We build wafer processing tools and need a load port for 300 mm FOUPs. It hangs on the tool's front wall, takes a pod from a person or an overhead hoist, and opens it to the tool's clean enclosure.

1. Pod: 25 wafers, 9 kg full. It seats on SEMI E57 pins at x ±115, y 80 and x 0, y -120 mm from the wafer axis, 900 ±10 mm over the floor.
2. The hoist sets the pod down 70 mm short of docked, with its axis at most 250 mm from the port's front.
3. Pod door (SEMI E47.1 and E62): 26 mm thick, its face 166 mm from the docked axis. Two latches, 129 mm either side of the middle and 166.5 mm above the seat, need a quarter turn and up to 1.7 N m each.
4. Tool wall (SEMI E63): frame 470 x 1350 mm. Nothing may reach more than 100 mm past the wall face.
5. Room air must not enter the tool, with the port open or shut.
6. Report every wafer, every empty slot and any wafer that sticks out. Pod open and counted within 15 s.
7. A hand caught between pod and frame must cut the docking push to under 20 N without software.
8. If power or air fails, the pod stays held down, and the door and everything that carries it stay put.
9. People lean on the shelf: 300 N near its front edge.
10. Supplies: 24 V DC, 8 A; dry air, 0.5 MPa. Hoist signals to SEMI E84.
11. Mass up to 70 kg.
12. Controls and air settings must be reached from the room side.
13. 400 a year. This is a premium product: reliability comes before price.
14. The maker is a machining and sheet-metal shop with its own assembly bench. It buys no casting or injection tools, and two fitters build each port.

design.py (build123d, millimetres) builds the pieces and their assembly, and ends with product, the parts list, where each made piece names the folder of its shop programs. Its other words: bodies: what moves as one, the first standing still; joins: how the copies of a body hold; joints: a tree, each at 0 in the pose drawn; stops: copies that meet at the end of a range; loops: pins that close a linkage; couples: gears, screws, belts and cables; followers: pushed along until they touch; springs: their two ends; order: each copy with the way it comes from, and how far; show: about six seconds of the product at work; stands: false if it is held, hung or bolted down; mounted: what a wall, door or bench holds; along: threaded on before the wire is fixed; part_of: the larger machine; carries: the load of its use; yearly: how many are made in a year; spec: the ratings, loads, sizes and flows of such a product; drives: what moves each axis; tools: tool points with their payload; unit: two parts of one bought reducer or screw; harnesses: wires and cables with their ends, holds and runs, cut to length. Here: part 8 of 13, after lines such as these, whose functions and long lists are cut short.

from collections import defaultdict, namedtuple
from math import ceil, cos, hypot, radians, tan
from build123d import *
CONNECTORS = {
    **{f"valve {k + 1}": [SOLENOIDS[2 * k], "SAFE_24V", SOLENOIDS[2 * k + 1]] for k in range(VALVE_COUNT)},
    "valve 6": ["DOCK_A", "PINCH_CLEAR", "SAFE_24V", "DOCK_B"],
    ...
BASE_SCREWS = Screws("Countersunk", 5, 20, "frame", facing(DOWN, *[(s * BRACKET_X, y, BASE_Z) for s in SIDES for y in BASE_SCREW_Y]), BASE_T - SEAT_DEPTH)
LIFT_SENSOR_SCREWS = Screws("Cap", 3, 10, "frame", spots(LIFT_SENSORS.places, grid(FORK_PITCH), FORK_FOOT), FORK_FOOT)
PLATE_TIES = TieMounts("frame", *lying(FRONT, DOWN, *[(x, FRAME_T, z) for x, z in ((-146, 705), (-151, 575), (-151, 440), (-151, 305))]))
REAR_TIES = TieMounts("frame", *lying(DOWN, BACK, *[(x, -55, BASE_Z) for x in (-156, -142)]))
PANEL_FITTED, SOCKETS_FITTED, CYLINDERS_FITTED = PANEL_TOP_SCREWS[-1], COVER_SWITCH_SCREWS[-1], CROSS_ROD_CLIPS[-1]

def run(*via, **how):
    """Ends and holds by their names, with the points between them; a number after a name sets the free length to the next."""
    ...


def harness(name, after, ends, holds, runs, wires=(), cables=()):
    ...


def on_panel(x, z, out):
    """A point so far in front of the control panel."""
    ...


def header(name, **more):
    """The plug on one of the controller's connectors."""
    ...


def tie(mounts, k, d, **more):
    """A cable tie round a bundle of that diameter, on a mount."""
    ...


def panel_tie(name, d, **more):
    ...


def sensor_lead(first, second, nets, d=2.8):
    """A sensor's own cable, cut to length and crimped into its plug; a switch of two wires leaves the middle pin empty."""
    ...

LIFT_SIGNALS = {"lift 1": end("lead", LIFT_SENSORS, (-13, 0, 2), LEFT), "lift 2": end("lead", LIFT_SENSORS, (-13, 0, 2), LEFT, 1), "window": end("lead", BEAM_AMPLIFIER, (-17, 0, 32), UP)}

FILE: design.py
harness(
    "Lift sensors",
    LIFT_SENSOR_SCREWS[-1],
    LIFT_SIGNALS | {f"{name} plug": header(name, after=PANEL_FITTED) for name in LIFT_SIGNALS},
    {"panel": panel_tie("lift", 6.2, after=PANEL_FITTED), "roof": tie(REAR_TIES, 1, 6.2, after=BASE_SCREWS[-1])} | {f"plate {k + 1}": tie(PLATE_TIES, k, d) for k, d in enumerate((5.6, 3.2, 3.2, 3.2))},
    [
        *[run(f"{name} plug", on_panel(-38, z, 33), "panel") for name, z in zip(LIFT_SIGNALS, (673, 683, 709))],
        run("panel", on_panel(-112, 696, 17), on_panel(-128, 702, 0), "roof", (-142, -8, 738), "plate 1", (-151, 23, 661), "lift 1"),
        run("plate 1", (-154, 19, 650), "plate 2", "plate 3", "plate 4", (-153, 24, 275), "lift 2"),
        run("roof", "window"),
    ],
    cables=[sensor_lead(f"{name} plug", name, CONNECTORS[name]) for name in LIFT_SIGNALS],
)
